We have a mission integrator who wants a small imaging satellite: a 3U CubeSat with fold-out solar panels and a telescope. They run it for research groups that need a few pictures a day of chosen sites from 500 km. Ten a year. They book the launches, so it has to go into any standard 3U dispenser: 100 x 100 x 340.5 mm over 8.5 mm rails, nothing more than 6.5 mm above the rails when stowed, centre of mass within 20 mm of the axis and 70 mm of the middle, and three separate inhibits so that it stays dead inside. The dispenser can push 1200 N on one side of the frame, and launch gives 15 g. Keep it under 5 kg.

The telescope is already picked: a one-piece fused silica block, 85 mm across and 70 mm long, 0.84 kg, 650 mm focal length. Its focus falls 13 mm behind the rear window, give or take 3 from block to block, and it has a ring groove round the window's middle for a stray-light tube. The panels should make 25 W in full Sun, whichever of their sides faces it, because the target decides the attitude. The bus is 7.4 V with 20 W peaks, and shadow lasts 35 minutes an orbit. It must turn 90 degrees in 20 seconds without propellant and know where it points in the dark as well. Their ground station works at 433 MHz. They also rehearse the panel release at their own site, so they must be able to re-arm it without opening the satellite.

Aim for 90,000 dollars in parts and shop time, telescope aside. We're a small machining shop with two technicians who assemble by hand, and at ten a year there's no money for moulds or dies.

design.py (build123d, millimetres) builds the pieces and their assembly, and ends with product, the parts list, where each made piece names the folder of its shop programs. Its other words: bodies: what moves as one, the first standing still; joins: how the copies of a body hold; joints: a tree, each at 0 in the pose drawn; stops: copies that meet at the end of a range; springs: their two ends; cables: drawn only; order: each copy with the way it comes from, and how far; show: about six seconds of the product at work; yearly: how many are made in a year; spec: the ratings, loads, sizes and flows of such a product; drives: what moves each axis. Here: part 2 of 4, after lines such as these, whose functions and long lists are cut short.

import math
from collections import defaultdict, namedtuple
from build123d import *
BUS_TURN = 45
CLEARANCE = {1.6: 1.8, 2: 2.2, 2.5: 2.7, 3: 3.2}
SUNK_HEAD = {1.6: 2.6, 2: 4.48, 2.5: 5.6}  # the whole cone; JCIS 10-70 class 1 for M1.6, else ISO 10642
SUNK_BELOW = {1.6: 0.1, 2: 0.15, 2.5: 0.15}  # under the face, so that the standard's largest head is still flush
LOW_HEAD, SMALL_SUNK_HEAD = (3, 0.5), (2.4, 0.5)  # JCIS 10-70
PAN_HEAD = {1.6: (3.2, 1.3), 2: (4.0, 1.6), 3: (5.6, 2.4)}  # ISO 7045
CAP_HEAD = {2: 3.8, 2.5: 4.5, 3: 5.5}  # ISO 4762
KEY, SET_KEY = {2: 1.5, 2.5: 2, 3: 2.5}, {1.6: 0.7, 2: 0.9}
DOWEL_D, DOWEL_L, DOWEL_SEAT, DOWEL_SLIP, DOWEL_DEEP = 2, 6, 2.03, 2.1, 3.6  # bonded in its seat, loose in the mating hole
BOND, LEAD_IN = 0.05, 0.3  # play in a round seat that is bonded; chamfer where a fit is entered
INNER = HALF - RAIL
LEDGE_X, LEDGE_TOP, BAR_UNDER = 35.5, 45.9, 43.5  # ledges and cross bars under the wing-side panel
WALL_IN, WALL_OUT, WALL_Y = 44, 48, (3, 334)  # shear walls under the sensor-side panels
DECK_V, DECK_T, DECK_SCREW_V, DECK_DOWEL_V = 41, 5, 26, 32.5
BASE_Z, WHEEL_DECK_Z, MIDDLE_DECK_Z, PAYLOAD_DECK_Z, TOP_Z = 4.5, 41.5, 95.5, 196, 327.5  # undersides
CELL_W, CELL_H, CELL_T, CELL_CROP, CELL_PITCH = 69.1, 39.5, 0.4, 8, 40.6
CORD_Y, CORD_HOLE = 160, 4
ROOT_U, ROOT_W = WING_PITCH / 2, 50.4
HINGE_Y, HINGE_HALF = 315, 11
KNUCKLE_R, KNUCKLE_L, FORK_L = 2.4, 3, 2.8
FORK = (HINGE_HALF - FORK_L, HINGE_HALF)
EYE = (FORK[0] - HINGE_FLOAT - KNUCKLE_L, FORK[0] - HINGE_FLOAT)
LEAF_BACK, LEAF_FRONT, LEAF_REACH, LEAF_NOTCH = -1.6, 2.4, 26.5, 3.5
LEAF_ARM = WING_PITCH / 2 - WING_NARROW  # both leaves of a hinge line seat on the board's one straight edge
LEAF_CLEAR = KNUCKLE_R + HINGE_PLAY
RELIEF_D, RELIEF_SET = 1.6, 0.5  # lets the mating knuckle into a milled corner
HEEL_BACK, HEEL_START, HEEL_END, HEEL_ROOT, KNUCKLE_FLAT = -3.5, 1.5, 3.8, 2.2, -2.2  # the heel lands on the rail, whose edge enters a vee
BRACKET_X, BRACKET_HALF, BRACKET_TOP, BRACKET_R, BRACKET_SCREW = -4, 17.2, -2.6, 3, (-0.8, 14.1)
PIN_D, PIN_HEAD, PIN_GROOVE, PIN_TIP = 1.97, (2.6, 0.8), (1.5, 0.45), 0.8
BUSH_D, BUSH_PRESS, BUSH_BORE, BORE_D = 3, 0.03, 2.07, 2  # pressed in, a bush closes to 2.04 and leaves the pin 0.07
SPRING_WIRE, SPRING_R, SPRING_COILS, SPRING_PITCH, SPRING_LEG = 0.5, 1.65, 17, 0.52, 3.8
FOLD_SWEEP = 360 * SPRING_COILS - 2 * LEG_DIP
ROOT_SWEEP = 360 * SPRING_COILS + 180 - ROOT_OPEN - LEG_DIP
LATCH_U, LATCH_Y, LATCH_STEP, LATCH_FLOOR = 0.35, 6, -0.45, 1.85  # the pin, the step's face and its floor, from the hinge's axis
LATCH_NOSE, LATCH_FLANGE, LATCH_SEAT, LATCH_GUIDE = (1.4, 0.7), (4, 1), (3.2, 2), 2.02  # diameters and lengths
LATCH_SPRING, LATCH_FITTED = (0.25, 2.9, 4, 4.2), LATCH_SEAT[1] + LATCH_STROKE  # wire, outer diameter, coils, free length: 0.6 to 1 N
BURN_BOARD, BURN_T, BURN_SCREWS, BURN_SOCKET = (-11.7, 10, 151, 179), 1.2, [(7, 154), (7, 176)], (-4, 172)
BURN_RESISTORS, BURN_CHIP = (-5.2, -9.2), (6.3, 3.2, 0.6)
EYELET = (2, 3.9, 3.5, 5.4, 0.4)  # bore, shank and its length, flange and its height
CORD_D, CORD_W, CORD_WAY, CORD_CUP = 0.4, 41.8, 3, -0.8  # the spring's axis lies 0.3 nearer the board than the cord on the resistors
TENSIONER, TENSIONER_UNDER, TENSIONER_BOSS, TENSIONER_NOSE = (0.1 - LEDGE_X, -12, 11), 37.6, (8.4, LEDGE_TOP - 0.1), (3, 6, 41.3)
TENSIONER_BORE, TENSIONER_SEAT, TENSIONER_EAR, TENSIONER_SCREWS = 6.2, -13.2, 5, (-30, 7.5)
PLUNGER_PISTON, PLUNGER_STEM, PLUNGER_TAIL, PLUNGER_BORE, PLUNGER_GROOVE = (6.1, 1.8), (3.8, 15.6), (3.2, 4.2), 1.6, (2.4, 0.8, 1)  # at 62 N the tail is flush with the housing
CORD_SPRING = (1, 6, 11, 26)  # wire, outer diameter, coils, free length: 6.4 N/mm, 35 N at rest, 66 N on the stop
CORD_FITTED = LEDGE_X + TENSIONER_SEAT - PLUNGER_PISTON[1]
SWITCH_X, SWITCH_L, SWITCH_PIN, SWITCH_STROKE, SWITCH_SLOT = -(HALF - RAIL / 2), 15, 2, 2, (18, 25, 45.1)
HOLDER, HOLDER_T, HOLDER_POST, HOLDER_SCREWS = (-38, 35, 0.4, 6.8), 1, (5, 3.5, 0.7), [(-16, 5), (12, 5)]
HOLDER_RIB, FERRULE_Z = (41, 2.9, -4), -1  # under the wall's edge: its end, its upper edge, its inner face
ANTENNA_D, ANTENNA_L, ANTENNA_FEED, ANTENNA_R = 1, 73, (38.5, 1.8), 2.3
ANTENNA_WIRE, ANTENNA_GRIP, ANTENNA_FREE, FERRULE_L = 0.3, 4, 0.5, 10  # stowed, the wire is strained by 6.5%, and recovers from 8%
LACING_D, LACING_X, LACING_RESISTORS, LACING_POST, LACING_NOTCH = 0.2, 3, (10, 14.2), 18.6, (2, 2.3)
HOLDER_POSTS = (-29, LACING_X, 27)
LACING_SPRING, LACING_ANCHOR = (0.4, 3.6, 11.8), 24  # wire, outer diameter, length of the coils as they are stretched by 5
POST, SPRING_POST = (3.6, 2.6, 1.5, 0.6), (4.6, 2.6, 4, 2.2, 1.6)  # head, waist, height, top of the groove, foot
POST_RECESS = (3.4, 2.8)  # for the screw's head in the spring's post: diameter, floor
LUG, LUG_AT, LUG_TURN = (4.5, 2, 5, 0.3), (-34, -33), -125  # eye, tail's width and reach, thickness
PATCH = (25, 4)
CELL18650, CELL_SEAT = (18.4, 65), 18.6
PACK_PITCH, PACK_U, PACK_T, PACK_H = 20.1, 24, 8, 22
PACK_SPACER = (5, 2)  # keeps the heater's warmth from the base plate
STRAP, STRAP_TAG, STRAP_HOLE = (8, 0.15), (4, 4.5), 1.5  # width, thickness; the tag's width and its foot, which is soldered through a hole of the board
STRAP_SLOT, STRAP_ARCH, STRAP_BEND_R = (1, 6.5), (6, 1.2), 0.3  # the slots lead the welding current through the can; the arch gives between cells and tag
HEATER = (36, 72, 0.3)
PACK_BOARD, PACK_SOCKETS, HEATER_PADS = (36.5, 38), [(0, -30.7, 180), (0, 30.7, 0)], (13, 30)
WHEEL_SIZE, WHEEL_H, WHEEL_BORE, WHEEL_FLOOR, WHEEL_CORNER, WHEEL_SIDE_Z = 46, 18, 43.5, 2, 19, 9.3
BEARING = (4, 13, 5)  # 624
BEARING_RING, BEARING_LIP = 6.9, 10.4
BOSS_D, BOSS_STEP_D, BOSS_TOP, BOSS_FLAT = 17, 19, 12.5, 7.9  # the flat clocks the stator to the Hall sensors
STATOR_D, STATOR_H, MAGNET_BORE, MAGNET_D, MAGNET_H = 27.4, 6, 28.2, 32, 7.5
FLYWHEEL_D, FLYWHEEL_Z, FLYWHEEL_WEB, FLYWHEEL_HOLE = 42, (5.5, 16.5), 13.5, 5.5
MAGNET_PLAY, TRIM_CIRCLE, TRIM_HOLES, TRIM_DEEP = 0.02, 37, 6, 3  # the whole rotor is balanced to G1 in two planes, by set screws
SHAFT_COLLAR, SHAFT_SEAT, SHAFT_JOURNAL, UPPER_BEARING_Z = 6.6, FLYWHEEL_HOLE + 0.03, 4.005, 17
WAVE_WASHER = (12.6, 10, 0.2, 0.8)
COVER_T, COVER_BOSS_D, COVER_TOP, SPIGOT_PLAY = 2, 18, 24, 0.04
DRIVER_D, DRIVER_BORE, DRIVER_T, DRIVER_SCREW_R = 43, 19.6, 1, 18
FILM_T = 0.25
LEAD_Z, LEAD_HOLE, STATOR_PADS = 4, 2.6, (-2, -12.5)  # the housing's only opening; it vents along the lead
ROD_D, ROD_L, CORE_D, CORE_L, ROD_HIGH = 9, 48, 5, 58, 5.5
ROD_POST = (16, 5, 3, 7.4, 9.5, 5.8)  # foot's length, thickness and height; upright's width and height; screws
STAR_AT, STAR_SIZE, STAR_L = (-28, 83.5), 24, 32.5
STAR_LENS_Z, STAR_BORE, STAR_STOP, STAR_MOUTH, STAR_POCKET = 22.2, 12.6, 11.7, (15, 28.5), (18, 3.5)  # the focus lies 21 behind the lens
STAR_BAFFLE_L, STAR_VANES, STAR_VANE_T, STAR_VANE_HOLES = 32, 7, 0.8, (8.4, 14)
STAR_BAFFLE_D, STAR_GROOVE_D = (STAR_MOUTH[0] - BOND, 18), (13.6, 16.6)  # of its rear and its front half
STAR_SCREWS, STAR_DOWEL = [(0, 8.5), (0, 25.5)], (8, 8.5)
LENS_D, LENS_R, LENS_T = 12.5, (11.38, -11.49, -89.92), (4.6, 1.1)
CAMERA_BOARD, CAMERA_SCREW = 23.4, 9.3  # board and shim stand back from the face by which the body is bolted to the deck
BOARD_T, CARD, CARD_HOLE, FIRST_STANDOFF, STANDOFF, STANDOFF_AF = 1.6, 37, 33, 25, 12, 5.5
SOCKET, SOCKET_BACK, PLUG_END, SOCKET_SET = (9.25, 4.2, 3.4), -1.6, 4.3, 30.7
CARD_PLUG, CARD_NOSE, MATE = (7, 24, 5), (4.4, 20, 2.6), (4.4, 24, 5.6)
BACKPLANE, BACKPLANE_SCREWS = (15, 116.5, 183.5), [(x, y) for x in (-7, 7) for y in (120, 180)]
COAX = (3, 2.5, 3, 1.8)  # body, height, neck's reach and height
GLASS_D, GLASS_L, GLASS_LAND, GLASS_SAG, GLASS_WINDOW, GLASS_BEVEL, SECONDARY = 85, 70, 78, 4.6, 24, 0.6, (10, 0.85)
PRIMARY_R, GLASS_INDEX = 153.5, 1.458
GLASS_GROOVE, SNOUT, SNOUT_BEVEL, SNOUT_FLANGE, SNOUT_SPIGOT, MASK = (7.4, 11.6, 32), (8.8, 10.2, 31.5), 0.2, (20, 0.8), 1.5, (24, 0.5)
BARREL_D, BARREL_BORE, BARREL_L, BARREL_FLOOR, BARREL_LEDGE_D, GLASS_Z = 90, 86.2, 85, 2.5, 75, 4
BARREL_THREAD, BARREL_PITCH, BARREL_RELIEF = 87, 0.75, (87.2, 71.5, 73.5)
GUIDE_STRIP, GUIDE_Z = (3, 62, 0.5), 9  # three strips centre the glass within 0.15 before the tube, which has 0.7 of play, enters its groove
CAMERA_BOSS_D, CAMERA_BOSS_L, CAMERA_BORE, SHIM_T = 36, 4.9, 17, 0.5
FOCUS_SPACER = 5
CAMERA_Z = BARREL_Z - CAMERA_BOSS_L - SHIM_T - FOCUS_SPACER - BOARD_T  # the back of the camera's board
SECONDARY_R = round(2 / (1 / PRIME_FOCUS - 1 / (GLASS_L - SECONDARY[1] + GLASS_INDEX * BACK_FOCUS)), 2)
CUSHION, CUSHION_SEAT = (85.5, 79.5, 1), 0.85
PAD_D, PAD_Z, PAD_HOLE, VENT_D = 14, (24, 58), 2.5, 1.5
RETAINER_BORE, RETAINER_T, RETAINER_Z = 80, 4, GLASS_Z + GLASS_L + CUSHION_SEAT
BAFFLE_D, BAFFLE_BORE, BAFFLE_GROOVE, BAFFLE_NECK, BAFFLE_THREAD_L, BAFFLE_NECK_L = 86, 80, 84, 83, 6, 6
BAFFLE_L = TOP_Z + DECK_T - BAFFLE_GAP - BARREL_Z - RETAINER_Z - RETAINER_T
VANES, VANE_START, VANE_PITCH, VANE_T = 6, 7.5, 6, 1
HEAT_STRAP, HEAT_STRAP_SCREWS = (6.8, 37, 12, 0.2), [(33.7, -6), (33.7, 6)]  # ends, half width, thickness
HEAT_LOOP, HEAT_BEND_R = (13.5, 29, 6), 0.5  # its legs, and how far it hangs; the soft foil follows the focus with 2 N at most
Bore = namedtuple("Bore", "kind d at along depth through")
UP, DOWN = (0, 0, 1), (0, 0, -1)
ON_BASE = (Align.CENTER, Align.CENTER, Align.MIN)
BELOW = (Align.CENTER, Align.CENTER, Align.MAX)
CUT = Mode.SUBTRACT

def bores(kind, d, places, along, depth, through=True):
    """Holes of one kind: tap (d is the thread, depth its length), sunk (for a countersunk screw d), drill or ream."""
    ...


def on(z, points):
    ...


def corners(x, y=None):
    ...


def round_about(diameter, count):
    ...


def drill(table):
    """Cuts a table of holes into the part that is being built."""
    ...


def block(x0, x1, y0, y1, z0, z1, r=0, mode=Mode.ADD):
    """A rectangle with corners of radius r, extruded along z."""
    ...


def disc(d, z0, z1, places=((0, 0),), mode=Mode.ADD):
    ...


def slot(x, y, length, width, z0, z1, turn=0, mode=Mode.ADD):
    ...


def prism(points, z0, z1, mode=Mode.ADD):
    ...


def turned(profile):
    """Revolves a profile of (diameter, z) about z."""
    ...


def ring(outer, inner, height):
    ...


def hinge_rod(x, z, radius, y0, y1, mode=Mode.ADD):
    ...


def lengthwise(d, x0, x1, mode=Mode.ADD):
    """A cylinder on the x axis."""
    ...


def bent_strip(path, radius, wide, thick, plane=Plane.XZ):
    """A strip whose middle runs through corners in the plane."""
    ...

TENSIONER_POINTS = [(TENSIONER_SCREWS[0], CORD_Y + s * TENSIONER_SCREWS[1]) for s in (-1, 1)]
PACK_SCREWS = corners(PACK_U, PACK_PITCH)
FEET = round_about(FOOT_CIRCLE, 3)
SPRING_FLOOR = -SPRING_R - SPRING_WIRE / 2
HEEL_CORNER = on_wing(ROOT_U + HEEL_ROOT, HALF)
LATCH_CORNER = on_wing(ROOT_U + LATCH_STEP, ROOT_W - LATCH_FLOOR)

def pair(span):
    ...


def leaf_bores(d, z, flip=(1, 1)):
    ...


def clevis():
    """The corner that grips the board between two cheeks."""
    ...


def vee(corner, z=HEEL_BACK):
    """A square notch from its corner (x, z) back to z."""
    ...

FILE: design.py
def root_leaf(way):
    with BuildPart() as leaf:
        with BuildSketch(Plane.XZ):
            Circle(KNUCKLE_R)
            Polygon((0, LEAF_FRONT), (0, LEAF_BACK), (LEAF_ARM, LEAF_BACK), (LEAF_ARM, LEAF_FRONT), align=None)
            with Locations((0, KNUCKLE_FLAT)):
                Rectangle(2 * KNUCKLE_R, KNUCKLE_R, align=(Align.CENTER, Align.MAX), mode=CUT)
            Polygon((HEEL_CORNER[0], LEAF_BACK), (HEEL_CORNER[0], HEEL_BACK), (HEEL_END, HEEL_BACK), (HEEL_END, LEAF_BACK), align=None)
            Polygon(*vee(HEEL_CORNER), align=None, mode=CUT)
        extrude(amount=HINGE_HALF, both=True)
        for y0, y1 in pair((EYE[1], HINGE_HALF)):
            block(-KNUCKLE_R, LEAF_CLEAR, y0, y1, HEEL_BACK, LEAF_FRONT, mode=CUT)
        block(-KNUCKLE_R, HEEL_START, -EYE[0], EYE[0], HEEL_BACK, LEAF_FRONT, mode=CUT)
        block(0, LEAF_ARM, -EYE[0], EYE[0], SPRING_FLOOR, LEAF_FRONT, mode=CUT)
        with BuildSketch(Plane.XZ) as step:  # for the latch pin
            Polygon(*vee(LATCH_CORNER), align=None)
        extrude(step.sketch, amount=HINGE_HALF, dir=(0, 1, 0), mode=CUT)
        clevis()
        disc(RELIEF_D, HEEL_BACK, LEAF_FRONT, [(LEAF_CLEAR - RELIEF_SET, s * (EYE[1] + RELIEF_SET)) for s in (-1, 1)], CUT)
        if way < 0:
            mirror(about=Plane.XZ, mode=Mode.REPLACE)
        drill(leaf_bores(BUSH_D, 0, (1, way)))
    return leaf.part


def make_upper_root_leaf():
    return root_leaf(1)


def make_lower_root_leaf():
    return root_leaf(-1)


BRACKET_UNDER = LEDGE_TOP - ROOT_W
ROOT_BRACKET_BORES = [
    *bores("sunk", 2, [(BRACKET_SCREW[0], s * BRACKET_SCREW[1], BRACKET_TOP) for s in (-1, 1)], DOWN, BRACKET_TOP - BRACKET_UNDER),
    Bore("ream", BORE_D, (0, HINGE_HALF, 0), (0, -1, 0), 2 * HINGE_HALF, True),
]


def make_root_bracket():
    with BuildPart() as bracket:
        block(BRACKET_X, KNUCKLE_R, -BRACKET_HALF, BRACKET_HALF, BRACKET_UNDER, BRACKET_TOP, BRACKET_R)
        notch = 2 * (FORK[0] - LATCH_Y)  # round the latch pin's flange
        for s in (-1, 1):
            slot(LATCH_U + notch / 2, s * LATCH_Y, 2 * notch, notch, BRACKET_UNDER, BRACKET_TOP, mode=CUT)
        for y0, y1 in pair(FORK):
            block(-KNUCKLE_R, KNUCKLE_R, y0, y1, BRACKET_TOP, 0)
            hinge_rod(0, 0, KNUCKLE_R, y0, y1)
        drill(ROOT_BRACKET_BORES)
    return bracket.part


PIN_NECK = -2 * HINGE_HALF - 0.05
PIN_END = PIN_NECK - PIN_GROOVE[1] - PIN_TIP
PIN_SHANK = [(PIN_D - 0.6, PIN_END), (PIN_D, PIN_END + 0.3), (PIN_D, 0), (PIN_HEAD[0], 0), PIN_HEAD]


def make_hinge_pin():
    with BuildPart() as pin:
        turned([(0, PIN_END), *PIN_SHANK, (0, PIN_HEAD[1])])
        disc(PIN_HEAD[0], PIN_NECK - PIN_GROOVE[1], PIN_NECK, mode=CUT)  # groove for an E-clip DIN 6799 1.5
        disc(PIN_GROOVE[0], PIN_NECK - PIN_GROOVE[1], PIN_NECK)
    return pin.part


def make_bush():
    return ring(BUSH_D + BUSH_PRESS, BUSH_BORE, KNUCKLE_L)


def make_e_clip():
    with BuildPart() as clip:
        disc(4, 0, 0.4)
        disc(PIN_GROOVE[0], 0, 0.4, mode=CUT)
        prism([(0, -0.62), (0.6, -0.62), (2.2, -1.1), (2.2, 1.1), (0.6, 0.62), (0, 0.62)], 0, 0.4, CUT)
    return clip.part


def spring_legs(sweep):
    """Where each leg leaves the coil, and its direction. The coil winds about z, centred on z = 0."""
    rise, turn = SPRING_PITCH * sweep / 720, math.radians(sweep)
    return [(Vector(SPRING_R, 0, -rise), Vector(0, -1, 0)), (Vector(SPRING_R * math.cos(turn), SPRING_R * math.sin(turn), rise), Vector(-math.sin(turn), math.cos(turn), 0))]


def torsion_spring(sweep):
    half = SPRING_PITCH * sweep / 720 + SPRING_WIRE / 2
    with BuildPart() as spring:
        disc(2 * SPRING_R + SPRING_WIRE, -half, half)
        disc(2 * SPRING_R - SPRING_WIRE, -half, half, mode=CUT)
        with Locations(*[Plane(at, z_dir=way).location for at, way in spring_legs(sweep)]):
            Cylinder(SPRING_WIRE / 2 - 0.005, SPRING_LEG, align=ON_BASE)
    return spring.part


def make_fold_spring():
    return torsion_spring(FOLD_SWEEP)


def make_root_spring():
    return torsion_spring(ROOT_SWEEP)


LATCH_SHOULDER = -LATCH_NOSE[1] - LATCH_FLANGE[1]
LATCH_NECK = INNER - (ROOT_W - LATCH_FLOOR) - 0.1
LATCH_END = LATCH_NECK - PIN_GROOVE[1] - PIN_TIP
LATCH_STEM = [(PIN_D - 0.6, LATCH_END), (PIN_D, LATCH_END + 0.3), (PIN_D, LATCH_SHOULDER), (LATCH_FLANGE[0], LATCH_SHOULDER), (LATCH_FLANGE[0], -LATCH_NOSE[1])]
LATCH_TIP = [(LATCH_NOSE[0], 0), (LATCH_NOSE[0], -LATCH_NOSE[1])]


def make_latch_pin():
    """Its nose ends at z = 0. To stow the wing, a blade under the knuckle presses its flange down."""
    with BuildPart() as pin:
        turned([(0, LATCH_END), *LATCH_STEM, *LATCH_TIP[::-1], (0, 0)])
        disc(PIN_HEAD[0], LATCH_NECK - PIN_GROOVE[1], LATCH_NECK, mode=CUT)  # groove for an E-clip DIN 6799 1.5
        disc(PIN_GROOVE[0], LATCH_NECK - PIN_GROOVE[1], LATCH_NECK)
    return pin.part


def make_latch_spring():
    wire, outer, *_ = LATCH_SPRING
    return ring(outer, outer - 2 * wire, LATCH_FITTED)


# ======== Release, separation switches and antennas

def make_burn_board():
    """Its parts face the inside of the bus, so it lies turned over about y."""
    x0, x1, y0, y1 = BURN_BOARD
    with BuildPart() as board:
        block(-x1, -x0, y0, y1, 0, BURN_T, 1.5)
        disc(CLEARANCE[1.6], 0, BURN_T, [(-x, y) for x, y in BURN_SCREWS], CUT)
        disc(CORD_HOLE, 0, BURN_T, [(0, CORD_Y)], CUT)
    return board.part


def make_burn_resistor():
    """The knife of a release. It reaches 200 C, so it is set by hand in a solder that melts at 296 C."""
    long, wide, high = BURN_CHIP
    with BuildPart() as chip:
        block(-long / 2, long / 2, -wide / 2, wide / 2, 0, high)
    return chip.part


def post(head, waist, high, groove, foot=0):
    with BuildPart() as part:
        disc(head, 0, high)
        disc(head, foot, groove, mode=CUT)
        disc(waist, foot, groove)
        disc(CLEARANCE[1.6], 0, high, mode=CUT)
    return part.part


def make_cord_post():
    """Takes the end loop of a whip's lacing. Its groove lies at the board, and draws the lacing flat over both resistors."""
    return post(*POST)


def make_spring_post():
    """An eye of the lacing's spring is opened, and shut again in its groove."""
    with BuildPart() as anchor:
        add(post(*SPRING_POST))
        disc(*POST_RECESS, SPRING_POST[2], mode=CUT)
    return anchor.part


def make_cord_eyelet():
    """The cord turns over its polished mouth; the flange bears on z = 0."""
    bore, shank, long, flange, high = EYELET
    with BuildPart() as eyelet:
        turned([(bore, -long), (shank, -long), (shank, 0), (flange, 0), (flange, high), (bore, high)])
        fillet([e for e in eyelet.edges().filter_by(GeomType.CIRCLE) if e.radius < shank / 2 - 0.1], 0.8)
    return eyelet.part


TENSIONER_FLOOR, TENSIONER_SHOULDER, TENSIONER_NOSE_TOP = (w - CORD_W for w in (TENSIONER_UNDER, BAR_UNDER, TENSIONER_NOSE[2]))
TENSIONER_BORES = bores("tap", 2, [(x, y - CORD_Y, TENSIONER_SHOULDER) for x, y in TENSIONER_POINTS], DOWN, BAR_UNDER - TENSIONER_UNDER)


def make_tensioner_housing():
    """The cord runs along x, from the eyelet over x = 0. The boss stands in a slot of the frame's bar, and the nose covers the resistors."""
    (back, front, wide), (boss, top), (tip, nose, _), (ear, span) = TENSIONER, TENSIONER_BOSS, TENSIONER_NOSE, TENSIONER_SCREWS
    with BuildPart() as housing:
        block(back, tip, -nose / 2, nose / 2, TENSIONER_FLOOR, TENSIONER_NOSE_TOP, 1)
        block(back, front, -wide / 2, wide / 2, TENSIONER_FLOOR, TENSIONER_SHOULDER, 1)
        slot(ear, 0, 2 * span + TENSIONER_EAR, TENSIONER_EAR, TENSIONER_FLOOR, TENSIONER_SHOULDER, 90)
        block(back, front, -boss / 2, boss / 2, TENSIONER_SHOULDER, top - CORD_W, 1.6)
        lengthwise(TENSIONER_BORE, back, TENSIONER_SEAT, CUT)
        lengthwise(CORD_WAY, back, CORD_CUP, CUT)
        with Locations((CORD_CUP, 0, 0)):
            Sphere(CORD_WAY / 2, rotation=(0, 90, 0), mode=CUT)
        drill(TENSIONER_BORES)
    return housing.part


PLUNGER_NOSE, PLUNGER_END = PLUNGER_PISTON[1] + PLUNGER_STEM[1], -PLUNGER_TAIL[1]
PLUNGER_FRONT = [(PLUNGER_STEM[0], PLUNGER_NOSE), (PLUNGER_STEM[0], PLUNGER_PISTON[1]), PLUNGER_PISTON]
PLUNGER_BACK = [(PLUNGER_TAIL[0] - 2 * LEAD_IN, PLUNGER_END), (PLUNGER_TAIL[0], PLUNGER_END + LEAD_IN), (PLUNGER_TAIL[0], 0), (PLUNGER_PISTON[0], 0)]
PLUNGER_WAIST = (PLUNGER_END + PLUNGER_GROOVE[2], PLUNGER_END + PLUNGER_GROOVE[2] + PLUNGER_GROOVE[1])
PLUNGER_MOUTHS = (CORD_WAY, PLUNGER_BORE + LEAD_IN)  # at its nose and at its tail


def make_cord_plunger():
    """The piston's back, at z = 0, rests on the frame. The cord's bight comes out of the tail, whose rim is tumbled round, and is laid back into the groove."""
    nose, tail = PLUNGER_MOUTHS
    bore = [(tail, PLUNGER_END), (PLUNGER_BORE, PLUNGER_END + (tail - PLUNGER_BORE) / 2), (PLUNGER_BORE, PLUNGER_NOSE - (nose - PLUNGER_BORE) / 2), (nose, PLUNGER_NOSE)]
    with BuildPart() as plunger:
        turned([*PLUNGER_FRONT, *PLUNGER_BACK[::-1], *bore])
        with BuildSketch(Plane.XY.offset(PLUNGER_WAIST[0])) as groove:
            Circle(PLUNGER_TAIL[0] / 2)
            Circle(PLUNGER_GROOVE[0] / 2, mode=CUT)
        extrude(groove.sketch, amount=PLUNGER_GROOVE[1], mode=CUT)
    return plunger.part


def make_cord_spring():
    wire, outer, *_ = CORD_SPRING
    return ring(outer, outer - 2 * wire, CORD_FITTED)


LACING_EYE, LACING_DROP = (LACING_SPRING[1] - LACING_SPRING[0]) / 2, sum(SPRING_POST[3:]) / 2
LACING_SLACK = LACING_EYE - (LACING_SPRING[0] + SPRING_POST[1]) / 2
LACING_START = SPRING_POST[0] / 2 + 0.3
LACING_REACH = LACING_START + LACING_SPRING[2] + 2 * LACING_EYE


def make_lacing_spring():
    """Along x, from the middle of its anchor, as the lacing stretches it."""
    (wire, outer, coils), r, start = LACING_SPRING, LACING_EYE, LACING_START
    with BuildPart() as spring:
        lengthwise(outer, start, start + coils)
        lengthwise(outer - 2 * wire, start, start + coils, CUT)
        for root, bend, way in ((start + wire, LACING_SLACK, -1), (start + coils - wire, LACING_REACH - r, 1)):
            with BuildLine() as eye:
                Line((root, r), (bend, r))
                ThreePointArc((bend, r), (bend + way * r, 0), (bend, -r))
                Line((bend, -r), (root, -r))
            with BuildSketch(Plane((root, r, 0), z_dir=(way, 0, 0))) as section:
                Circle(wire / 2 - 0.005)
            sweep(section.sketch, path=eye.line)
    return spring.part


def make_switch_body():
    with BuildPart() as body:
        disc(5, 0, SWITCH_L)
        disc(SWITCH_PIN + 0.06, 0, 4, mode=CUT)
        disc(SWITCH_PIN + 1.06, 4, 7, mode=CUT)
        for s in (-1, 1):  # for a pin spanner
            block(s * 1.5, s * 3, -0.4, 0.4, 0, 0.8, mode=CUT)
    return body.part


def make_switch_plunger():
    with BuildPart() as plunger:
        turned([(0, 0), (SWITCH_PIN - 0.6, 0), (SWITCH_PIN, 0.3), (SWITCH_PIN, 4 + SWITCH_STROKE), (SWITCH_PIN + 1, 4 + SWITCH_STROKE), (SWITCH_PIN + 1, 7), (0, 7)])
    return plunger.part


ANTENNA_Z = HOLDER_T + ANTENNA_D / 2
ANTENNA_START = ANTENNA_FEED[0] - ANTENNA_R - ANTENNA_FREE
ANTENNA_KNEE = ANTENNA_START - ANTENNA_L - ANTENNA_FREE - ANTENNA_R
ANTENNA_HOLDER_BORES = [*bores("sunk", 1.6, on(HOLDER_T, HOLDER_SCREWS), DOWN, HOLDER_T), Bore("drill", ANTENNA_D + 0.1, (*ANTENNA_FEED, FERRULE_Z), DOWN, FERRULE_Z - HOLDER_RIB[2], True)]


def make_antenna_holder():
    """The rods lie either side of its posts, their tops 0.2 under those of the resistors; its rib holds the ferrule."""
    (x0, x1, y0, y1), (end, edge, inner), (long, wide, high) = HOLDER, HOLDER_RIB, HOLDER_POST
    middle = ANTENNA_FEED[1] + ANTENNA_R
    with BuildPart() as holder:
        block(x0, x1, y0, y1, 0, HOLDER_T)
        block(x0, x1, y0, edge, FERRULE_Z, 0)
        block(x0, end, y0, edge, inner, FERRULE_Z)
        for x in HOLDER_POSTS:
            block(x - long / 2, x + long / 2, middle - wide / 2, middle + wide / 2, HOLDER_T, HOLDER_T + high)
        slot(LACING_X, 0, 2 * LACING_NOTCH[1], LACING_NOTCH[0], inner, HOLDER_T, 90, CUT)
        drill(ANTENNA_HOLDER_BORES)
    return holder.part


def make_antenna():
    """One rod of the whip."""
    return ring(ANTENNA_D, ANTENNA_WIRE, ANTENNA_L)


def make_antenna_ferrule():
    """Takes the whip's root at one end and the coaxial lead's core at the other."""
    return ring(ANTENNA_D, ANTENNA_WIRE, FERRULE_L)


def make_antenna_root():
    x, y = ANTENNA_FEED
    foot = (x, y, FERRULE_Z - ANTENNA_GRIP)
    with BuildPart() as wire:
        with BuildLine() as line:
            FilletPolyline(foot, (x, y, ANTENNA_Z), (ANTENNA_START - ANTENNA_GRIP, y, ANTENNA_Z), radius=ANTENNA_R)
        with BuildSketch(Plane(foot)):
            Circle(ANTENNA_WIRE / 2)
        sweep(path=line.line)
    return wire.part


def make_antenna_knee():
    r, end = ANTENNA_R, ANTENNA_R + ANTENNA_FREE + ANTENNA_GRIP
    with BuildPart() as wire:
        with BuildLine() as line:
            Line((end, -r), (r, -r))
            ThreePointArc((r, -r), (0, 0), (r, r))
            Line((r, r), (end, r))
        with BuildSketch(Plane((end, -r, 0), z_dir=(1, 0, 0))):
            Circle(ANTENNA_WIRE / 2)
        sweep(path=line.line)
    return wire.part


def make_solder_lug():
    """Earths a coaxial lead's braid at the whip's foot; the base plate is masked under it."""
    eye, wide, reach, thick = LUG
    with BuildPart() as lug:
        disc(eye, 0, thick)
        slot(reach / 2, 0, reach, wide, 0, thick)
        disc(CLEARANCE[2], 0, thick, mode=CUT)
    return lug.part


def make_patch_antenna():
    with BuildPart() as patch:
        block(-PATCH[0] / 2, PATCH[0] / 2, -PATCH[0] / 2, PATCH[0] / 2, -PATCH[1], 0, 2)
    return patch.part


# ======== Battery

PACK_V = [(k - 1.5) * PACK_PITCH for k in range(4)]
STRAP_L, ARCH_Z, TAG_Y = PACK_PITCH + STRAP[0], STRAP[1] / 2 + STRAP_ARCH[1], (PACK_H - STRAP[1]) / 2
STRAP_HALF = [(STRAP_ARCH[0] / 2, ARCH_Z), (STRAP_ARCH[0] / 2 + STRAP_ARCH[1], STRAP[1] / 2), (STRAP_L / 2, STRAP[1] / 2)]
STRAP_PATH, TAG_PATH = [(-x, z) for x, z in STRAP_HALF[::-1]] + STRAP_HALF, [(0, ARCH_Z), (TAG_Y, ARCH_Z), (TAG_Y, ARCH_Z - STRAP_TAG[1])]
STRAP_TAGS = corners(CELL18650[1] / 2 + STRAP_ARCH[1] - STRAP_TAG[1] / 2, PACK_PITCH)
CELL_HOLDER_BORES = [b for s in (-1, 1) for b in bores("tap", 2, [(t * PACK_PITCH, s * PACK_H / 2, PACK_T / 2) for t in (-1, 1)], (0, -s, 0), 4.1, False)]


def make_cell_holder():
    with BuildPart() as holder:
        block(-DECK_V, DECK_V, -PACK_H / 2, PACK_H / 2, 0, PACK_T, 2)
        disc(CELL_SEAT, 0, PACK_T, [(v, 0) for v in PACK_V], CUT)
        drill(CELL_HOLDER_BORES)
    return holder.part


def make_pack_spacer():
    return ring(PACK_SPACER[0], CLEARANCE[2], PACK_SPACER[1])


def make_battery_cell():
    d, length = CELL18650
    with BuildPart() as cell:
        turned([(0, 0), (d - 0.8, 0), (d, 0.5), (d, length - 1.7), (d - 0.8, length - 1.2), (6.6, length - 1.2), (6.6, length), (0, length)])
    return cell.part


def make_cell_strap():
    """Its forked ends lie on two cells, at z = 0; the tag runs out along y from the arch between them, and its foot turns down."""
    (wide, thick), (gap, long), rise = STRAP, STRAP_SLOT, STRAP_ARCH[1]
    with BuildPart() as strap:
        bent_strip(STRAP_PATH, STRAP_BEND_R + thick / 2, wide, thick)
        slot(0, 0, STRAP_L, wide, 0, rise + thick, mode=Mode.INTERSECT)
        bent_strip(TAG_PATH, STRAP_BEND_R + thick / 2, STRAP_TAG[0], thick, Plane.YZ)
        for s in (-1, 1):
            slot(s * STRAP_L / 2, 0, 2 * long, gap, 0, thick, mode=CUT)
    return strap.part


def make_heater():
    with BuildPart() as foil:
        block(-HEATER[0] / 2, HEATER[0] / 2, -HEATER[1] / 2, HEATER[1] / 2, 0, HEATER[2], 2)
    return foil.part


def make_battery_board():
    with BuildPart() as board:
        block(-PACK_BOARD[0], PACK_BOARD[0], -PACK_BOARD[1], PACK_BOARD[1], 0, BOARD_T, 3)
        disc(CLEARANCE[2], 0, BOARD_T, PACK_SCREWS, CUT)
        disc(STRAP_HOLE, 0, BOARD_T, STRAP_TAGS, CUT)
    return board.part


# ======== Reaction wheel, about z; the housing's floor is at z = 0

DRIVER_SCREWS = [(0, -DRIVER_SCREW_R), (0, DRIVER_SCREW_R)]
LOWER_BEARING_Z, BEARING_SEAT = BOSS_TOP - BEARING[2], BEARING[1] + 0.02  # still free at -40 C; retaining compound holds the lower ring
WHEEL_HOUSING_BORES = [
    *bores("tap", 2, on(WHEEL_H, corners(WHEEL_CORNER)), DOWN, 3.7, False),
    *bores("tap", 2, on(0, corners(WHEEL_CORNER)), UP, 3.7, False),
    *bores("tap", 1.6, on(0, DRIVER_SCREWS), UP, WHEEL_FLOOR),
    *bores("tap", 2.5, [(s * WHEEL_CORNER, -WHEEL_SIZE / 2, WHEEL_SIDE_Z) for s in (-1, 1)], (0, 1, 0), 5.8, False),
    Bore("drill", LEAD_HOLE, (WHEEL_SIZE / 2, 0, LEAD_Z), (-1, 0, 0), 2, True),
]


def make_wheel_housing():
    half = WHEEL_SIZE / 2
    with BuildPart() as housing:
        block(-half, half, -half, half, 0, WHEEL_H, 2)
        disc(WHEEL_BORE, WHEEL_FLOOR, WHEEL_H, mode=CUT)
        disc(BOSS_STEP_D, WHEEL_FLOOR, BOSS_TOP - STATOR_H)
        disc(BOSS_D - BOND, WHEEL_FLOOR, BOSS_TOP)
        block(BOSS_FLAT - BOND / 2, BOSS_D / 2, -BOSS_D / 2, BOSS_D / 2, BOSS_TOP - STATOR_H, BOSS_TOP, mode=CUT)
        disc(BEARING_SEAT, LOWER_BEARING_Z, BOSS_TOP, mode=CUT)
        disc(BEARING_LIP, BOSS_TOP - STATOR_H, BOSS_TOP, mode=CUT)
        with Locations((0, 0, BOSS_TOP)):
            Cone(BEARING_SEAT / 2, BEARING_SEAT / 2 + LEAD_IN, LEAD_IN, align=BELOW, mode=CUT)
        drill(WHEEL_HOUSING_BORES)
    return housing.part

WHEEL_COVER_BORES = bores("drill", CLEARANCE[2], on(WHEEL_H, corners(WHEEL_CORNER)), UP, COVER_T)
WASHER_Z = UPPER_BEARING_Z + BEARING[2]
COVER_SEAT = (BEARING_SEAT, WASHER_Z + WAVE_WASHER[3])  # the outer ring slides under the washer


def make_wheel_cover():
    half = WHEEL_SIZE / 2
    with BuildPart() as cover:
        block(-half, half, -half, half, WHEEL_H, WHEEL_H + COVER_T, 2)
        disc(WHEEL_BORE - SPIGOT_PLAY, UPPER_BEARING_Z, WHEEL_H)
        disc(COVER_BOSS_D, WHEEL_H, COVER_TOP)
        disc(COVER_SEAT[0], UPPER_BEARING_Z, COVER_SEAT[1], mode=CUT)
        with Locations((0, 0, UPPER_BEARING_Z)):
            Cone(BEARING[1] / 2 + LEAD_IN, BEARING[1] / 2, LEAD_IN, align=ON_BASE, mode=CUT)
        drill(WHEEL_COVER_BORES)
    return cover.part


def lead_in(d, z, way=1, inside=False):
    """The chamfer at the end z of a diameter d that goes on toward way."""
    return [(d + (2 if inside else -2) * LEAD_IN, z), (d, z + way * LEAD_IN)]


FLYWHEEL_RIM = [*lead_in(FLYWHEEL_D, FLYWHEEL_Z[0]), (FLYWHEEL_D, FLYWHEEL_Z[1])]
FLYWHEEL_SEAT = [*lead_in(MAGNET_D + MAGNET_PLAY, FLYWHEEL_Z[0], inside=True), (MAGNET_D + MAGNET_PLAY, FLYWHEEL_WEB)]
FLYWHEEL_BORES = [b for z, along in zip(FLYWHEEL_Z, (UP, DOWN)) for b in bores("tap", 2, on(z, round_about(TRIM_CIRCLE, TRIM_HOLES)), along, TRIM_DEEP, False)]
SHAFT_LOWER = [*lead_in(SHAFT_JOURNAL, LOWER_BEARING_Z), (SHAFT_JOURNAL, BOSS_TOP), (SHAFT_COLLAR, BOSS_TOP)]
SHAFT_UPPER = [*lead_in(SHAFT_JOURNAL, WASHER_Z, -1), (SHAFT_JOURNAL, UPPER_BEARING_Z), (SHAFT_SEAT - LEAD_IN, UPPER_BEARING_Z), (SHAFT_SEAT, UPPER_BEARING_Z - LEAD_IN), (SHAFT_SEAT, FLYWHEEL_WEB), (SHAFT_COLLAR, FLYWHEEL_WEB)]


def make_flywheel():
    with BuildPart() as wheel:
        turned([(FLYWHEEL_HOLE, FLYWHEEL_WEB), *FLYWHEEL_SEAT[::-1], *FLYWHEEL_RIM, (FLYWHEEL_HOLE, FLYWHEEL_Z[1])])
        drill(FLYWHEEL_BORES)
    return wheel.part


def make_wheel_shaft():
    with BuildPart() as shaft:
        turned([(0, LOWER_BEARING_Z), *SHAFT_LOWER, *SHAFT_UPPER[::-1], (0, WASHER_Z)])
    return shaft.part


def make_stator():
    with BuildPart() as stator:
        disc(BOSS_D + 3, 0, STATOR_H)
        disc(STATOR_D, 1.2, STATOR_H - 1.2)
        with PolarLocations(STATOR_D / 2, 9, 20):
            Box(2, 1, 2 * STATOR_H, mode=CUT)
        with Locations((0, 0, STATOR_H / 2)):
            with PolarLocations((BOSS_D + STATOR_D) / 4, 9):
                Box(3, 5.4, STATOR_H)  # coils
        with BuildSketch() as bore:
            Circle(BOSS_D / 2)
            with Locations((BOSS_FLAT, 0)):
                Rectangle(BOSS_D, BOSS_D, align=(Align.MIN, Align.CENTER), mode=CUT)
        extrude(bore.sketch, amount=STATOR_H, mode=CUT)
    return stator.part


def make_magnet_ring():
    return ring(MAGNET_D, MAGNET_BORE, MAGNET_H)


def make_bearing_inner():
    return ring(BEARING_RING, BEARING[0], BEARING[2])


def make_bearing_outer():
    _, outer, wide = BEARING
    shield = BEARING_RING + 0.1
    with BuildPart() as part:
        turned([(shield, 0.3), (BEARING_LIP, 0.3), (BEARING_LIP, 0), (outer, 0), (outer, wide), (BEARING_LIP, wide), (BEARING_LIP, wide - 0.3), (shield, wide - 0.3)])
    return part.part


def make_wave_washer():
    outer, inner, thick, high = WAVE_WASHER
    wave = (high - thick) / 2
    turns = [math.radians(10 * k) for k in range(36)]
    rims = [Edge.make_spline([(d / 2 * math.cos(a), d / 2 * math.sin(a), wave + wave * math.cos(3 * a)) for a in turns], periodic=True) for d in (inner, outer)]
    with BuildPart() as washer:
        extrude(Face.make_surface_from_curves(*rims), amount=thick, dir=UP)
    return washer.part


def driver_ring(thick):
    with BuildPart() as part:
        disc(DRIVER_D, 0, thick)
        disc(DRIVER_BORE, 0, thick, mode=CUT)
        disc(CLEARANCE[1.6], 0, thick, DRIVER_SCREWS, CUT)
    return part.part


def make_wheel_driver():
    return driver_ring(DRIVER_T)


def make_driver_film():
    return driver_ring(FILM_T)


# ======== Torque rods and star cameras

def make_torque_rod():
    with BuildPart() as rod:
        disc(CORE_D, -CORE_L / 2, CORE_L / 2)
        disc(ROD_D, -ROD_L / 2, ROD_L / 2)
    return rod.part


ROD_POST_BORES = [
    *bores("ream", CORE_D + BOND, [(0, ROD_POST[1] / 2, ROD_HIGH)], (0, -1, 0), ROD_POST[1]),
    *bores("drill", CLEARANCE[2], [(s * ROD_POST[5], 0, ROD_POST[2]) for s in (-1, 1)], DOWN, ROD_POST[2]),
]


def make_rod_post():
    length, thick, foot, wide, high, _ = ROD_POST
    with BuildPart() as post:
        block(-length / 2, length / 2, -thick / 2, thick / 2, 0, foot, 1)
        block(-wide / 2, wide / 2, -thick / 2, thick / 2, foot, high)
        drill(ROD_POST_BORES)
    return post.part


STAR_BODY_BORES = [
    *bores("tap", 2, on(0, corners(CAMERA_SCREW)), UP, 4.1, False),
    *bores("tap", 2, [(x, STAR_SIZE / 2, z) for x, z in STAR_SCREWS], (0, -1, 0), 3.7, False),
    Bore("ream", DOWEL_SEAT, (STAR_DOWEL[0], STAR_SIZE / 2, STAR_DOWEL[1]), (0, -1, 0), DOWEL_DEEP, False),
]


def make_star_camera_body():
    half = STAR_SIZE / 2
    with BuildPart() as body:
        block(-half, half, -half, half, 0, STAR_L, 1.5)
        disc(STAR_POCKET[0], 0, STAR_POCKET[1], mode=CUT)
        disc(STAR_STOP, 0, STAR_L, mode=CUT)
        disc(STAR_BORE, STAR_LENS_Z, STAR_L, mode=CUT)
        disc(STAR_MOUTH[0], STAR_MOUTH[1], STAR_L, mode=CUT)
        drill(STAR_BODY_BORES)
    return body.part


STAR_VANE_PITCH = (STAR_BAFFLE_L - STAR_VANE_T) / (STAR_VANES - 1)
STAR_GROOVES = [(STAR_VANE_T + k * STAR_VANE_PITCH, (k + 1) * STAR_VANE_PITCH) for k in range(STAR_VANES - 1)]
STAR_HALVES = (STAR_GROOVES[:STAR_VANES // 2], STAR_GROOVES[STAR_VANES // 2:])
STAR_STEP = STAR_HALVES[0][-1][1]
STAR_CONE = [(STAR_VANE_HOLES[1], STAR_BAFFLE_L), (STAR_VANE_HOLES[0], 0)]
STAR_SPIGOT = [*lead_in(STAR_BAFFLE_D[0], 0), (STAR_BAFFLE_D[0], STAR_STEP), (STAR_BAFFLE_D[1], STAR_STEP)]


def make_star_baffle():
    """Its vanes follow the field of view, and hide the walls of the body and the shear wall from the lens."""
    with BuildPart() as baffle:
        turned([*STAR_CONE, *STAR_SPIGOT, (STAR_BAFFLE_D[1], STAR_BAFFLE_L)])
        for d, grooves in zip(STAR_GROOVE_D, STAR_HALVES):
            for low, high in grooves:
                disc(d, low, high, mode=CUT)
    return baffle.part


def make_star_lens():
    """A cemented doublet; the rim of its rear face lies on z = 0."""
    front, _, rear = LENS_R
    drop = lambda r, y: r - math.copysign(math.sqrt(r * r - y * y), r)
    low = drop(rear, LENS_D / 2)
    with BuildPart() as lens:
        with BuildSketch(Plane.XZ):
            with BuildLine():
                top = ThreePointArc(*[(y, low + sum(LENS_T) - drop(front, y)) for y in (0, LENS_D / 4, LENS_D / 2)])
                bottom = ThreePointArc(*[(y, low - drop(rear, y)) for y in (0, LENS_D / 4, LENS_D / 2)])
                Line(top @ 0, bottom @ 0)
                Line(top @ 1, bottom @ 1)
            make_face()
        revolve(axis=Axis.Z)
    return lens.part


def make_camera_board():
    half = CAMERA_BOARD / 2
    with BuildPart() as board:
        block(-half, half, -half, half, 0, BOARD_T, 1.5)
        disc(CLEARANCE[2], 0, BOARD_T, corners(CAMERA_SCREW), CUT)
    return board.part


# ======== Cards, backplane and connectors

def make_card():
    with BuildPart() as board:
        block(-CARD, CARD, -CARD, CARD, 0, BOARD_T, 3)
        disc(CLEARANCE[3], 0, BOARD_T, corners(CARD_HOLE), CUT)
    return board.part


def backplane_sheet(thick):
    with BuildPart() as part:
        block(-BACKPLANE[0], BACKPLANE[0], *BACKPLANE[1:], 0, thick, 2)
        disc(CLEARANCE[2], 0, thick, BACKPLANE_SCREWS, CUT)
    return part.part


def make_backplane():
    return backplane_sheet(BOARD_T)


def make_backplane_film():
    return backplane_sheet(FILM_T)


def make_harness_socket():
    """A keyed six-way header with its plug in place; the lead leaves toward +y."""
    wide, deep, high = SOCKET
    with BuildPart() as socket:
        block(-wide / 2, wide / 2, SOCKET_BACK, SOCKET_BACK + deep, 0, high)
        block(-wide / 2 - 1.5, wide / 2 + 1.5, -0.6, 1.6, 0, 0.8)  # solder nails
        block(-wide / 2 + 0.5, wide / 2 - 0.5, 0, PLUG_END, 0.3, high - 0.3)
        block(-wide / 2 + 1.5, wide / 2 - 1.5, 0.6, SOCKET_BACK + deep, high - 0.3, high, mode=CUT)  # key
    return socket.part


def make_coax_socket():
    body, high, reach, neck = COAX
    with BuildPart() as socket:
        block(-body / 2, body / 2, -body / 2, body / 2, 0, 0.4)
        disc(body - 0.4, 0, high)
        hinge_rod(0, neck, 0.68, 0, reach)
    return socket.part


def make_card_plug():
    """Stands at the card's edge, x = 0, with its keyed nose beyond it."""
    deep, wide, high = CARD_PLUG
    reach, nose, thick = CARD_NOSE
    with BuildPart() as plug:
        block(-deep, 0, -wide / 2, wide / 2, 0, high, 0.5)
        with BuildSketch(Plane.YZ):
            with Locations((0, high / 2)):
                Trapezoid(nose, thick, 80)
        extrude(amount=reach)
    return plug.part


def make_backplane_socket():
    deep, wide, high = MATE
    with BuildPart() as socket:
        block(-wide / 2, wide / 2, -high / 2, high / 2, 0, deep, 1)
        with BuildSketch(Plane.XY.offset(WALL_IN - FILM_T - BOARD_T - CARD - CARD_NOSE[0])):
            Trapezoid(CARD_NOSE[1] + 0.1, CARD_NOSE[2] + 0.1, 80)
        extrude(amount=deep, mode=CUT)
    return socket.part


def standoff(length, stud=6):
    with BuildPart() as part:
        with BuildSketch():
            RegularPolygon(STANDOFF_AF / 2, 6, major_radius=False, rotation=30)
        extrude(amount=length)
        disc(3, length - 6, length, mode=CUT)
        turned([(0, 0), (2.35, 0), (2.35, -0.75), (3, -0.75), (3, 0.3 - stud), (2.4, -stud), (0, -stud)])
    return part.part


def make_standoff():
    return standoff(STANDOFF)


def make_long_standoff():
    return standoff(FIRST_STANDOFF)


# ======== Telescope, about z; the barrel's floor is at z = 0

def make_glass_block():
    """The primary mirror is the convex back, the secondary the hollow in the front; light leaves by the flat window."""
    with BuildPart() as glass:
        with BuildSketch(Plane.XZ):
            with BuildLine():
                Polyline((0, GLASS_L - SECONDARY[1]), (0, 0), (GLASS_WINDOW / 2, 0))
                RadiusArc((GLASS_WINDOW / 2, 0), (GLASS_LAND / 2, GLASS_SAG), -PRIMARY_R)
                Polyline((GLASS_LAND / 2, GLASS_SAG), (GLASS_D / 2, GLASS_SAG), (GLASS_D / 2, GLASS_L), (SECONDARY[0] / 2, GLASS_L))
                RadiusArc((SECONDARY[0] / 2, GLASS_L), (0, GLASS_L - SECONDARY[1]), SECONDARY_R)
            make_face()
        revolve(axis=Axis.Z)
        with BuildSketch() as groove:
            Circle(GLASS_GROOVE[1] / 2)
            Circle(GLASS_GROOVE[0] / 2, mode=CUT)
        extrude(groove.sketch, amount=GLASS_GROOVE[2], mode=CUT)
        rims = glass.edges().filter_by(GeomType.CIRCLE).filter_by(lambda e: e.is_closed)
        mouths = [e for e in rims.group_by(Axis.Z)[0] if e.radius < GLASS_WINDOW / 2 - 1]
        chamfer(rims.group_by(SortBy.RADIUS)[-1], GLASS_BEVEL)
        chamfer(mouths, LEAD_IN)
    return glass.part


SNOUT_TOP = GLASS_Z + SNOUT[2]
SNOUT_OUTSIDE = [(SNOUT[1] - 2 * SNOUT_BEVEL, SNOUT_TOP), (SNOUT[1], SNOUT_TOP - SNOUT_BEVEL), (SNOUT[1], BARREL_FLOOR + SNOUT_FLANGE[1]), (SNOUT_FLANGE[0], BARREL_FLOOR + SNOUT_FLANGE[1])]
SNOUT_FOOT = [*lead_in(CAMERA_BORE - BOND, BARREL_FLOOR - SNOUT_SPIGOT), (CAMERA_BORE - BOND, BARREL_FLOOR), (SNOUT_FLANGE[0], BARREL_FLOOR)]


def make_central_baffle():
    with BuildPart() as tube:
        turned([(SNOUT[0], SNOUT_TOP - SNOUT_BEVEL), (SNOUT[0] + 2 * SNOUT_BEVEL, SNOUT_TOP), *SNOUT_OUTSIDE, *SNOUT_FOOT[::-1], (SNOUT[0], BARREL_FLOOR - SNOUT_SPIGOT)])
    return tube.part


def make_secondary_mask():
    with BuildPart() as mask:
        disc(MASK[0], 0, MASK[1])
    return mask.part


LEDGE_Z = GLASS_Z + GLASS_SAG - CUSHION_SEAT
PAD_ANGLES = (60, 180, 300)
BARREL_BORES = [
    *bores("tap", 3, on(0, FEET), UP, 5.8, False),
    *bores("tap", 2, on(-CAMERA_BOSS_L, corners(CAMERA_SCREW)), UP, 4.6, False),
    *[Bore("drill", PAD_HOLE, tuple(Vector(BARREL_D / 2, 0, z).rotate(Axis.Z, a)), tuple(Vector(-1, 0, 0).rotate(Axis.Z, a)), 2.5, True) for a in PAD_ANGLES for z in PAD_Z],
    Bore("drill", VENT_D, (BARREL_D / 2, 0, sum(PAD_Z) / 2), (-1, 0, 0), 2.5, True),  # the air round and behind the glass leaves at launch
    Bore("drill", VENT_D, (-BARREL_LEDGE_D / 2 + 8, 0, 0), UP, BARREL_FLOOR, True),
]
BARREL_FOOT = [*lead_in(CAMERA_BOSS_D - SPIGOT_PLAY, -CAMERA_BOSS_L), (CAMERA_BOSS_D - SPIGOT_PLAY, 0), (BARREL_D, 0)]
BARREL_SEAT = [(BARREL_BORE, LEDGE_Z), (BARREL_LEDGE_D, LEDGE_Z), (BARREL_LEDGE_D, BARREL_FLOOR)]


def make_barrel():
    relief, low, high = BARREL_RELIEF
    with BuildPart() as barrel:
        turned([(CAMERA_BORE, -CAMERA_BOSS_L), *BARREL_FOOT, (BARREL_D, BARREL_L), (BARREL_BORE, BARREL_L), *BARREL_SEAT, (CAMERA_BORE, BARREL_FLOOR)])
        disc(relief, low, high, mode=CUT)
        disc(BARREL_THREAD, high, BARREL_L, mode=CUT)
        drill(BARREL_BORES)
    return barrel.part


def make_guide_strip():
    wide, long, thick = GUIDE_STRIP
    with BuildPart() as strip:
        block(-wide / 2, wide / 2, 0, long, 0, thick, 1)
    return strip.part


def make_cushion():
    return ring(*CUSHION)


def make_bedding_pad():
    """Silicone, injected through the barrel's wall."""
    with BuildPart() as pad:
        disc(BARREL_BORE, -PAD_D, PAD_D)
        disc(GLASS_D, -PAD_D, PAD_D, mode=CUT)
        Cylinder(PAD_D / 2, BARREL_D, rotation=(0, 90, 0), align=ON_BASE, mode=Mode.INTERSECT)
    return pad.part


RETAINER_BORES = bores("drill", 1.5, on(RETAINER_T, round_about(RETAINER_BORE + 3.1, 2)), DOWN, 1.5, False)  # for a pin spanner


def make_retainer():
    with BuildPart() as retainer:
        disc(BARREL_THREAD, 0, RETAINER_T)
        disc(RETAINER_BORE, 0, RETAINER_T, mode=CUT)
        drill(RETAINER_BORES)
    return retainer.part


BAFFLE_GROOVES = [(VANE_START + k * VANE_PITCH, VANE_START + (k + 1) * VANE_PITCH - VANE_T) for k in range(VANES)]
BAFFLE_OUTSIDE = [*lead_in(BAFFLE_NECK, BAFFLE_L, -1), (BAFFLE_NECK, BAFFLE_L - BAFFLE_NECK_L), (BAFFLE_D, BAFFLE_L - BAFFLE_NECK_L), (BAFFLE_D, BAFFLE_THREAD_L), (BARREL_THREAD, BAFFLE_THREAD_L), (BARREL_THREAD, 0)]


def make_baffle():
    with BuildPart() as baffle:
        turned([(BAFFLE_BORE, BAFFLE_L), *BAFFLE_OUTSIDE, (BAFFLE_BORE, 0)])
        for low, high in BAFFLE_GROOVES:
            disc(BAFFLE_GROOVE, low, high, mode=CUT)
    return baffle.part


def camera_frame(thick):
    half = CAMERA_BOARD / 2
    with BuildPart() as part:
        block(-half, half, -half, half, 0, thick, 1.5)
        disc(CAMERA_BORE + 1, 0, thick, mode=CUT)
        disc(CLEARANCE[2], 0, thick, corners(CAMERA_SCREW), CUT)
    return part.part


def make_focus_shim():
    """Cut from the sheet that the collimator calls for."""
    return camera_frame(SHIM_T)


def make_focus_spacer():
    """Faced to the back focus that is measured on the potted block; the camera's screws are taken to suit."""
    return camera_frame(FOCUS_SPACER)


HEAT_RISE = PAYLOAD_DECK_Z - CAMERA_Z
HEAT_PATH = [(x, z - HEAT_STRAP[3] / 2) for x, z in ((HEAT_STRAP[0], 0), (HEAT_LOOP[0], 0), (HEAT_LOOP[0], -HEAT_LOOP[2]), (HEAT_LOOP[1], -HEAT_LOOP[2]), (HEAT_LOOP[1], HEAT_RISE), (HEAT_STRAP[1], HEAT_RISE))]


def make_heat_strap():
    """From the back of the camera's board, at z = 0, to the underside of the deck."""
    _, _, half, thick = HEAT_STRAP
    with BuildPart() as strap:
        bent_strip(HEAT_PATH, HEAT_BEND_R + thick / 2, 2 * half, thick)
        disc(CLEARANCE[2], -thick, HEAT_RISE, HEAT_STRAP_SCREWS + corners(CAMERA_SCREW)[2:], CUT)
    return strap.part


# ======== Standard parts

def shank(d, top, length):
    turned([(0, top), (d, top), (d, 0.12 * d - length), (0.76 * d, -length), (0, -length)])


def hexagon_socket(flats, top, deep):
    with BuildSketch(Plane.XY.offset(top)) as key:
        RegularPolygon(flats / 2, 6, major_radius=False)
    extrude(key.sketch, amount=-deep, mode=CUT)


def cross_recess(d, top, deep):
    for x, y in ((0.5 * d, 0.11 * d), (0.11 * d, 0.5 * d)):
        block(-x, x, -y, y, top - deep, top, mode=CUT)


def make_sunk_screw(d, length):
    cone = (SUNK_HEAD[d] - d) / 2
    with BuildPart() as screw:
        turned([(0, 0), (SUNK_HEAD[d], 0), (d, -cone), (0, -cone)])
        shank(d, -cone, length)
        hexagon_socket(KEY[2], 0, 0.44 * d)
    return screw.part


def make_small_sunk_screw():
    head, high = SMALL_SUNK_HEAD
    with BuildPart() as screw:
        turned([(0, 0), (head, 0), (head, (head - SUNK_HEAD[1.6]) / 2), (1.6, -high), (0, -high)])
        shank(1.6, -high, 4)
        cross_recess(1.6, 0, 0.4)
    return screw.part


def make_pan_screw(d, length):
    head, high = PAN_HEAD[d]
    with BuildPart() as screw:
        turned([(0, 0), (head, 0), (head, 0.42 * high), (0.88 * head, 0.76 * high), (0.6 * head, high), (0, high)])
        shank(d, 0, length)
        cross_recess(d, high, 0.55 * high)
    return screw.part


def make_low_screw():
    with BuildPart() as screw:
        disc(LOW_HEAD[0], 0, LOW_HEAD[1])
        shank(1.6, 0, 4)
        cross_recess(1.6, LOW_HEAD[1], 0.4)
    return screw.part


def make_cap_screw(d, length):
    with BuildPart() as screw:
        turned([(0, 0), (CAP_HEAD[d], 0), (CAP_HEAD[d], 0.9 * d), (CAP_HEAD[d] - 0.2 * d, d), (0, d)])
        shank(d, 0, length)
        hexagon_socket(KEY[d], d, 0.55 * d)
    return screw.part


def make_set_screw(d, length):
    with BuildPart() as screw:
        shank(d, 0, length)
        hexagon_socket(SET_KEY[d], 0, 0.8)
    return screw.part


def make_dowel():
    with BuildPart() as pin:
        turned([(0, 0), (DOWEL_D - 0.4, 0), (DOWEL_D, 0.2), (DOWEL_D, DOWEL_L - 0.2), (DOWEL_D - 0.4, DOWEL_L), (0, DOWEL_L)])
    return pin.part


# ======== Where each copy goes, what joins it, and in which order

PLACES, BODIES, JOINS = defaultdict(list), defaultdict(list), []
JOINTS, STOPS, SPRINGS, DRIVES = [], [], [], []
BUS = Rot(0, 0, BUS_TURN)
SIDES = {"right": BUS, "left": BUS * Rot(0, 0, 180)}
FACE, OVER, HALF_TURN = Rot(90, 0, 0), Rot(0, 180, 0), Rot(0, 0, 180)
WING_FACES = {side: turn * FACE for side, turn in SIDES.items()}
SENSOR_FACES = {side: turn * Rot(0, 0, -90) * FACE for side, turn in SIDES.items()}
X, Y, MINUS_X, MINUS_Y = (1, 0, 0), (0, 1, 0), (-1, 0, 0), (0, -1, 0)


def point(frame, *at):
    return [round(v, 3) for v in (frame * Pos(*at)).position]


def way(frame, along):
    return [round(v, 5) for v in (frame * Pos(*along)).position - frame.position]


def copy(piece, place, body="bus", joined=()):
    """Enters one copy of a piece; joined lists (copy, how)."""
    PLACES[piece].append(place)
    name = f"{piece}-{len(PLACES[piece])}"
    BODIES[body].append(name)
    JOINS.extend([name, other, how] for other, how in joined)
    return name


def put(names, frame=None, side=UP, travel=12):
    names = [names] if isinstance(names, str) else list(names)
    return {"put": names} if frame is None else {"put": names, "from": way(frame, side), "travel": travel}


def group(name, steps):
    return {"group": name, "steps": steps}


def screws(piece, frame, places, body="bus", over=False, travel=16):
    """Screws with their heads toward the frame's +z, or with over toward its -z."""
    return put([copy(piece, frame * Pos(*at) * (OVER if over else Pos()), body) for at in places], frame, DOWN if over else UP, travel)


def sunk_screws(piece, d, frame, z, points, body="bus", over=False):
    """Countersunk screws in the face at z."""
    return screws(piece, frame, on(z + SUNK_BELOW[d] * (1 if over else -1), points), body, over)


def dowel(frame, bore, into):
    name = copy("Dowel", frame * Plane(bore.at, z_dir=bore.along).location * Pos(0, 0, -DOWEL_L / 2), joined=[(into, "glue")])
    return put(name, frame, [-v for v in bore.along], DOWEL_L)


def dowels(frame, table, into):
    return [dowel(frame, b, into) for b in table if b.kind == "ream" and b.d == DOWEL_SEAT]


def socket(top, board, x, y, turn, piece="Harness socket"):
    """A socket on the board's face top; returns its step and its place."""
    place = top * Pos(x, y) * Rot(0, 0, turn)
    return put(copy(piece, place, joined=[(board, "solder")]), top), place


def lay_strings(face, board, strings, body="bus"):
    """Strings of (frame of the first cell, cells, tab at its straight edge, bus bar at its cropped end); cells are bonded, then tabbed."""
    cells, tabs = [], []
    for start, count, tab, bar in strings:
        places = [start * Pos(0, k * CELL_PITCH) for k in range(count)]
        row = [copy("Solar cell", place, body, [(board, "glue")]) for place in places]
        cells += row
        tabs += [copy("Interconnect" if k else tab, place, body, [(board, "solder")]) for k, place in enumerate(places)]
        if bar:
            tabs.append(copy("Bus bar", places[-1] * Pos(0, CELL_H / 2), body, [(board, "solder")]))
    return [put(cells, face), put(tabs, face)]


def upward(face, low):
    return face * Pos(0, low + CELL_H / 2)


def downward(face, low, count):
    return face * Pos(0, low + (count - 1) * CELL_PITCH + CELL_H / 2) * HALF_TURN
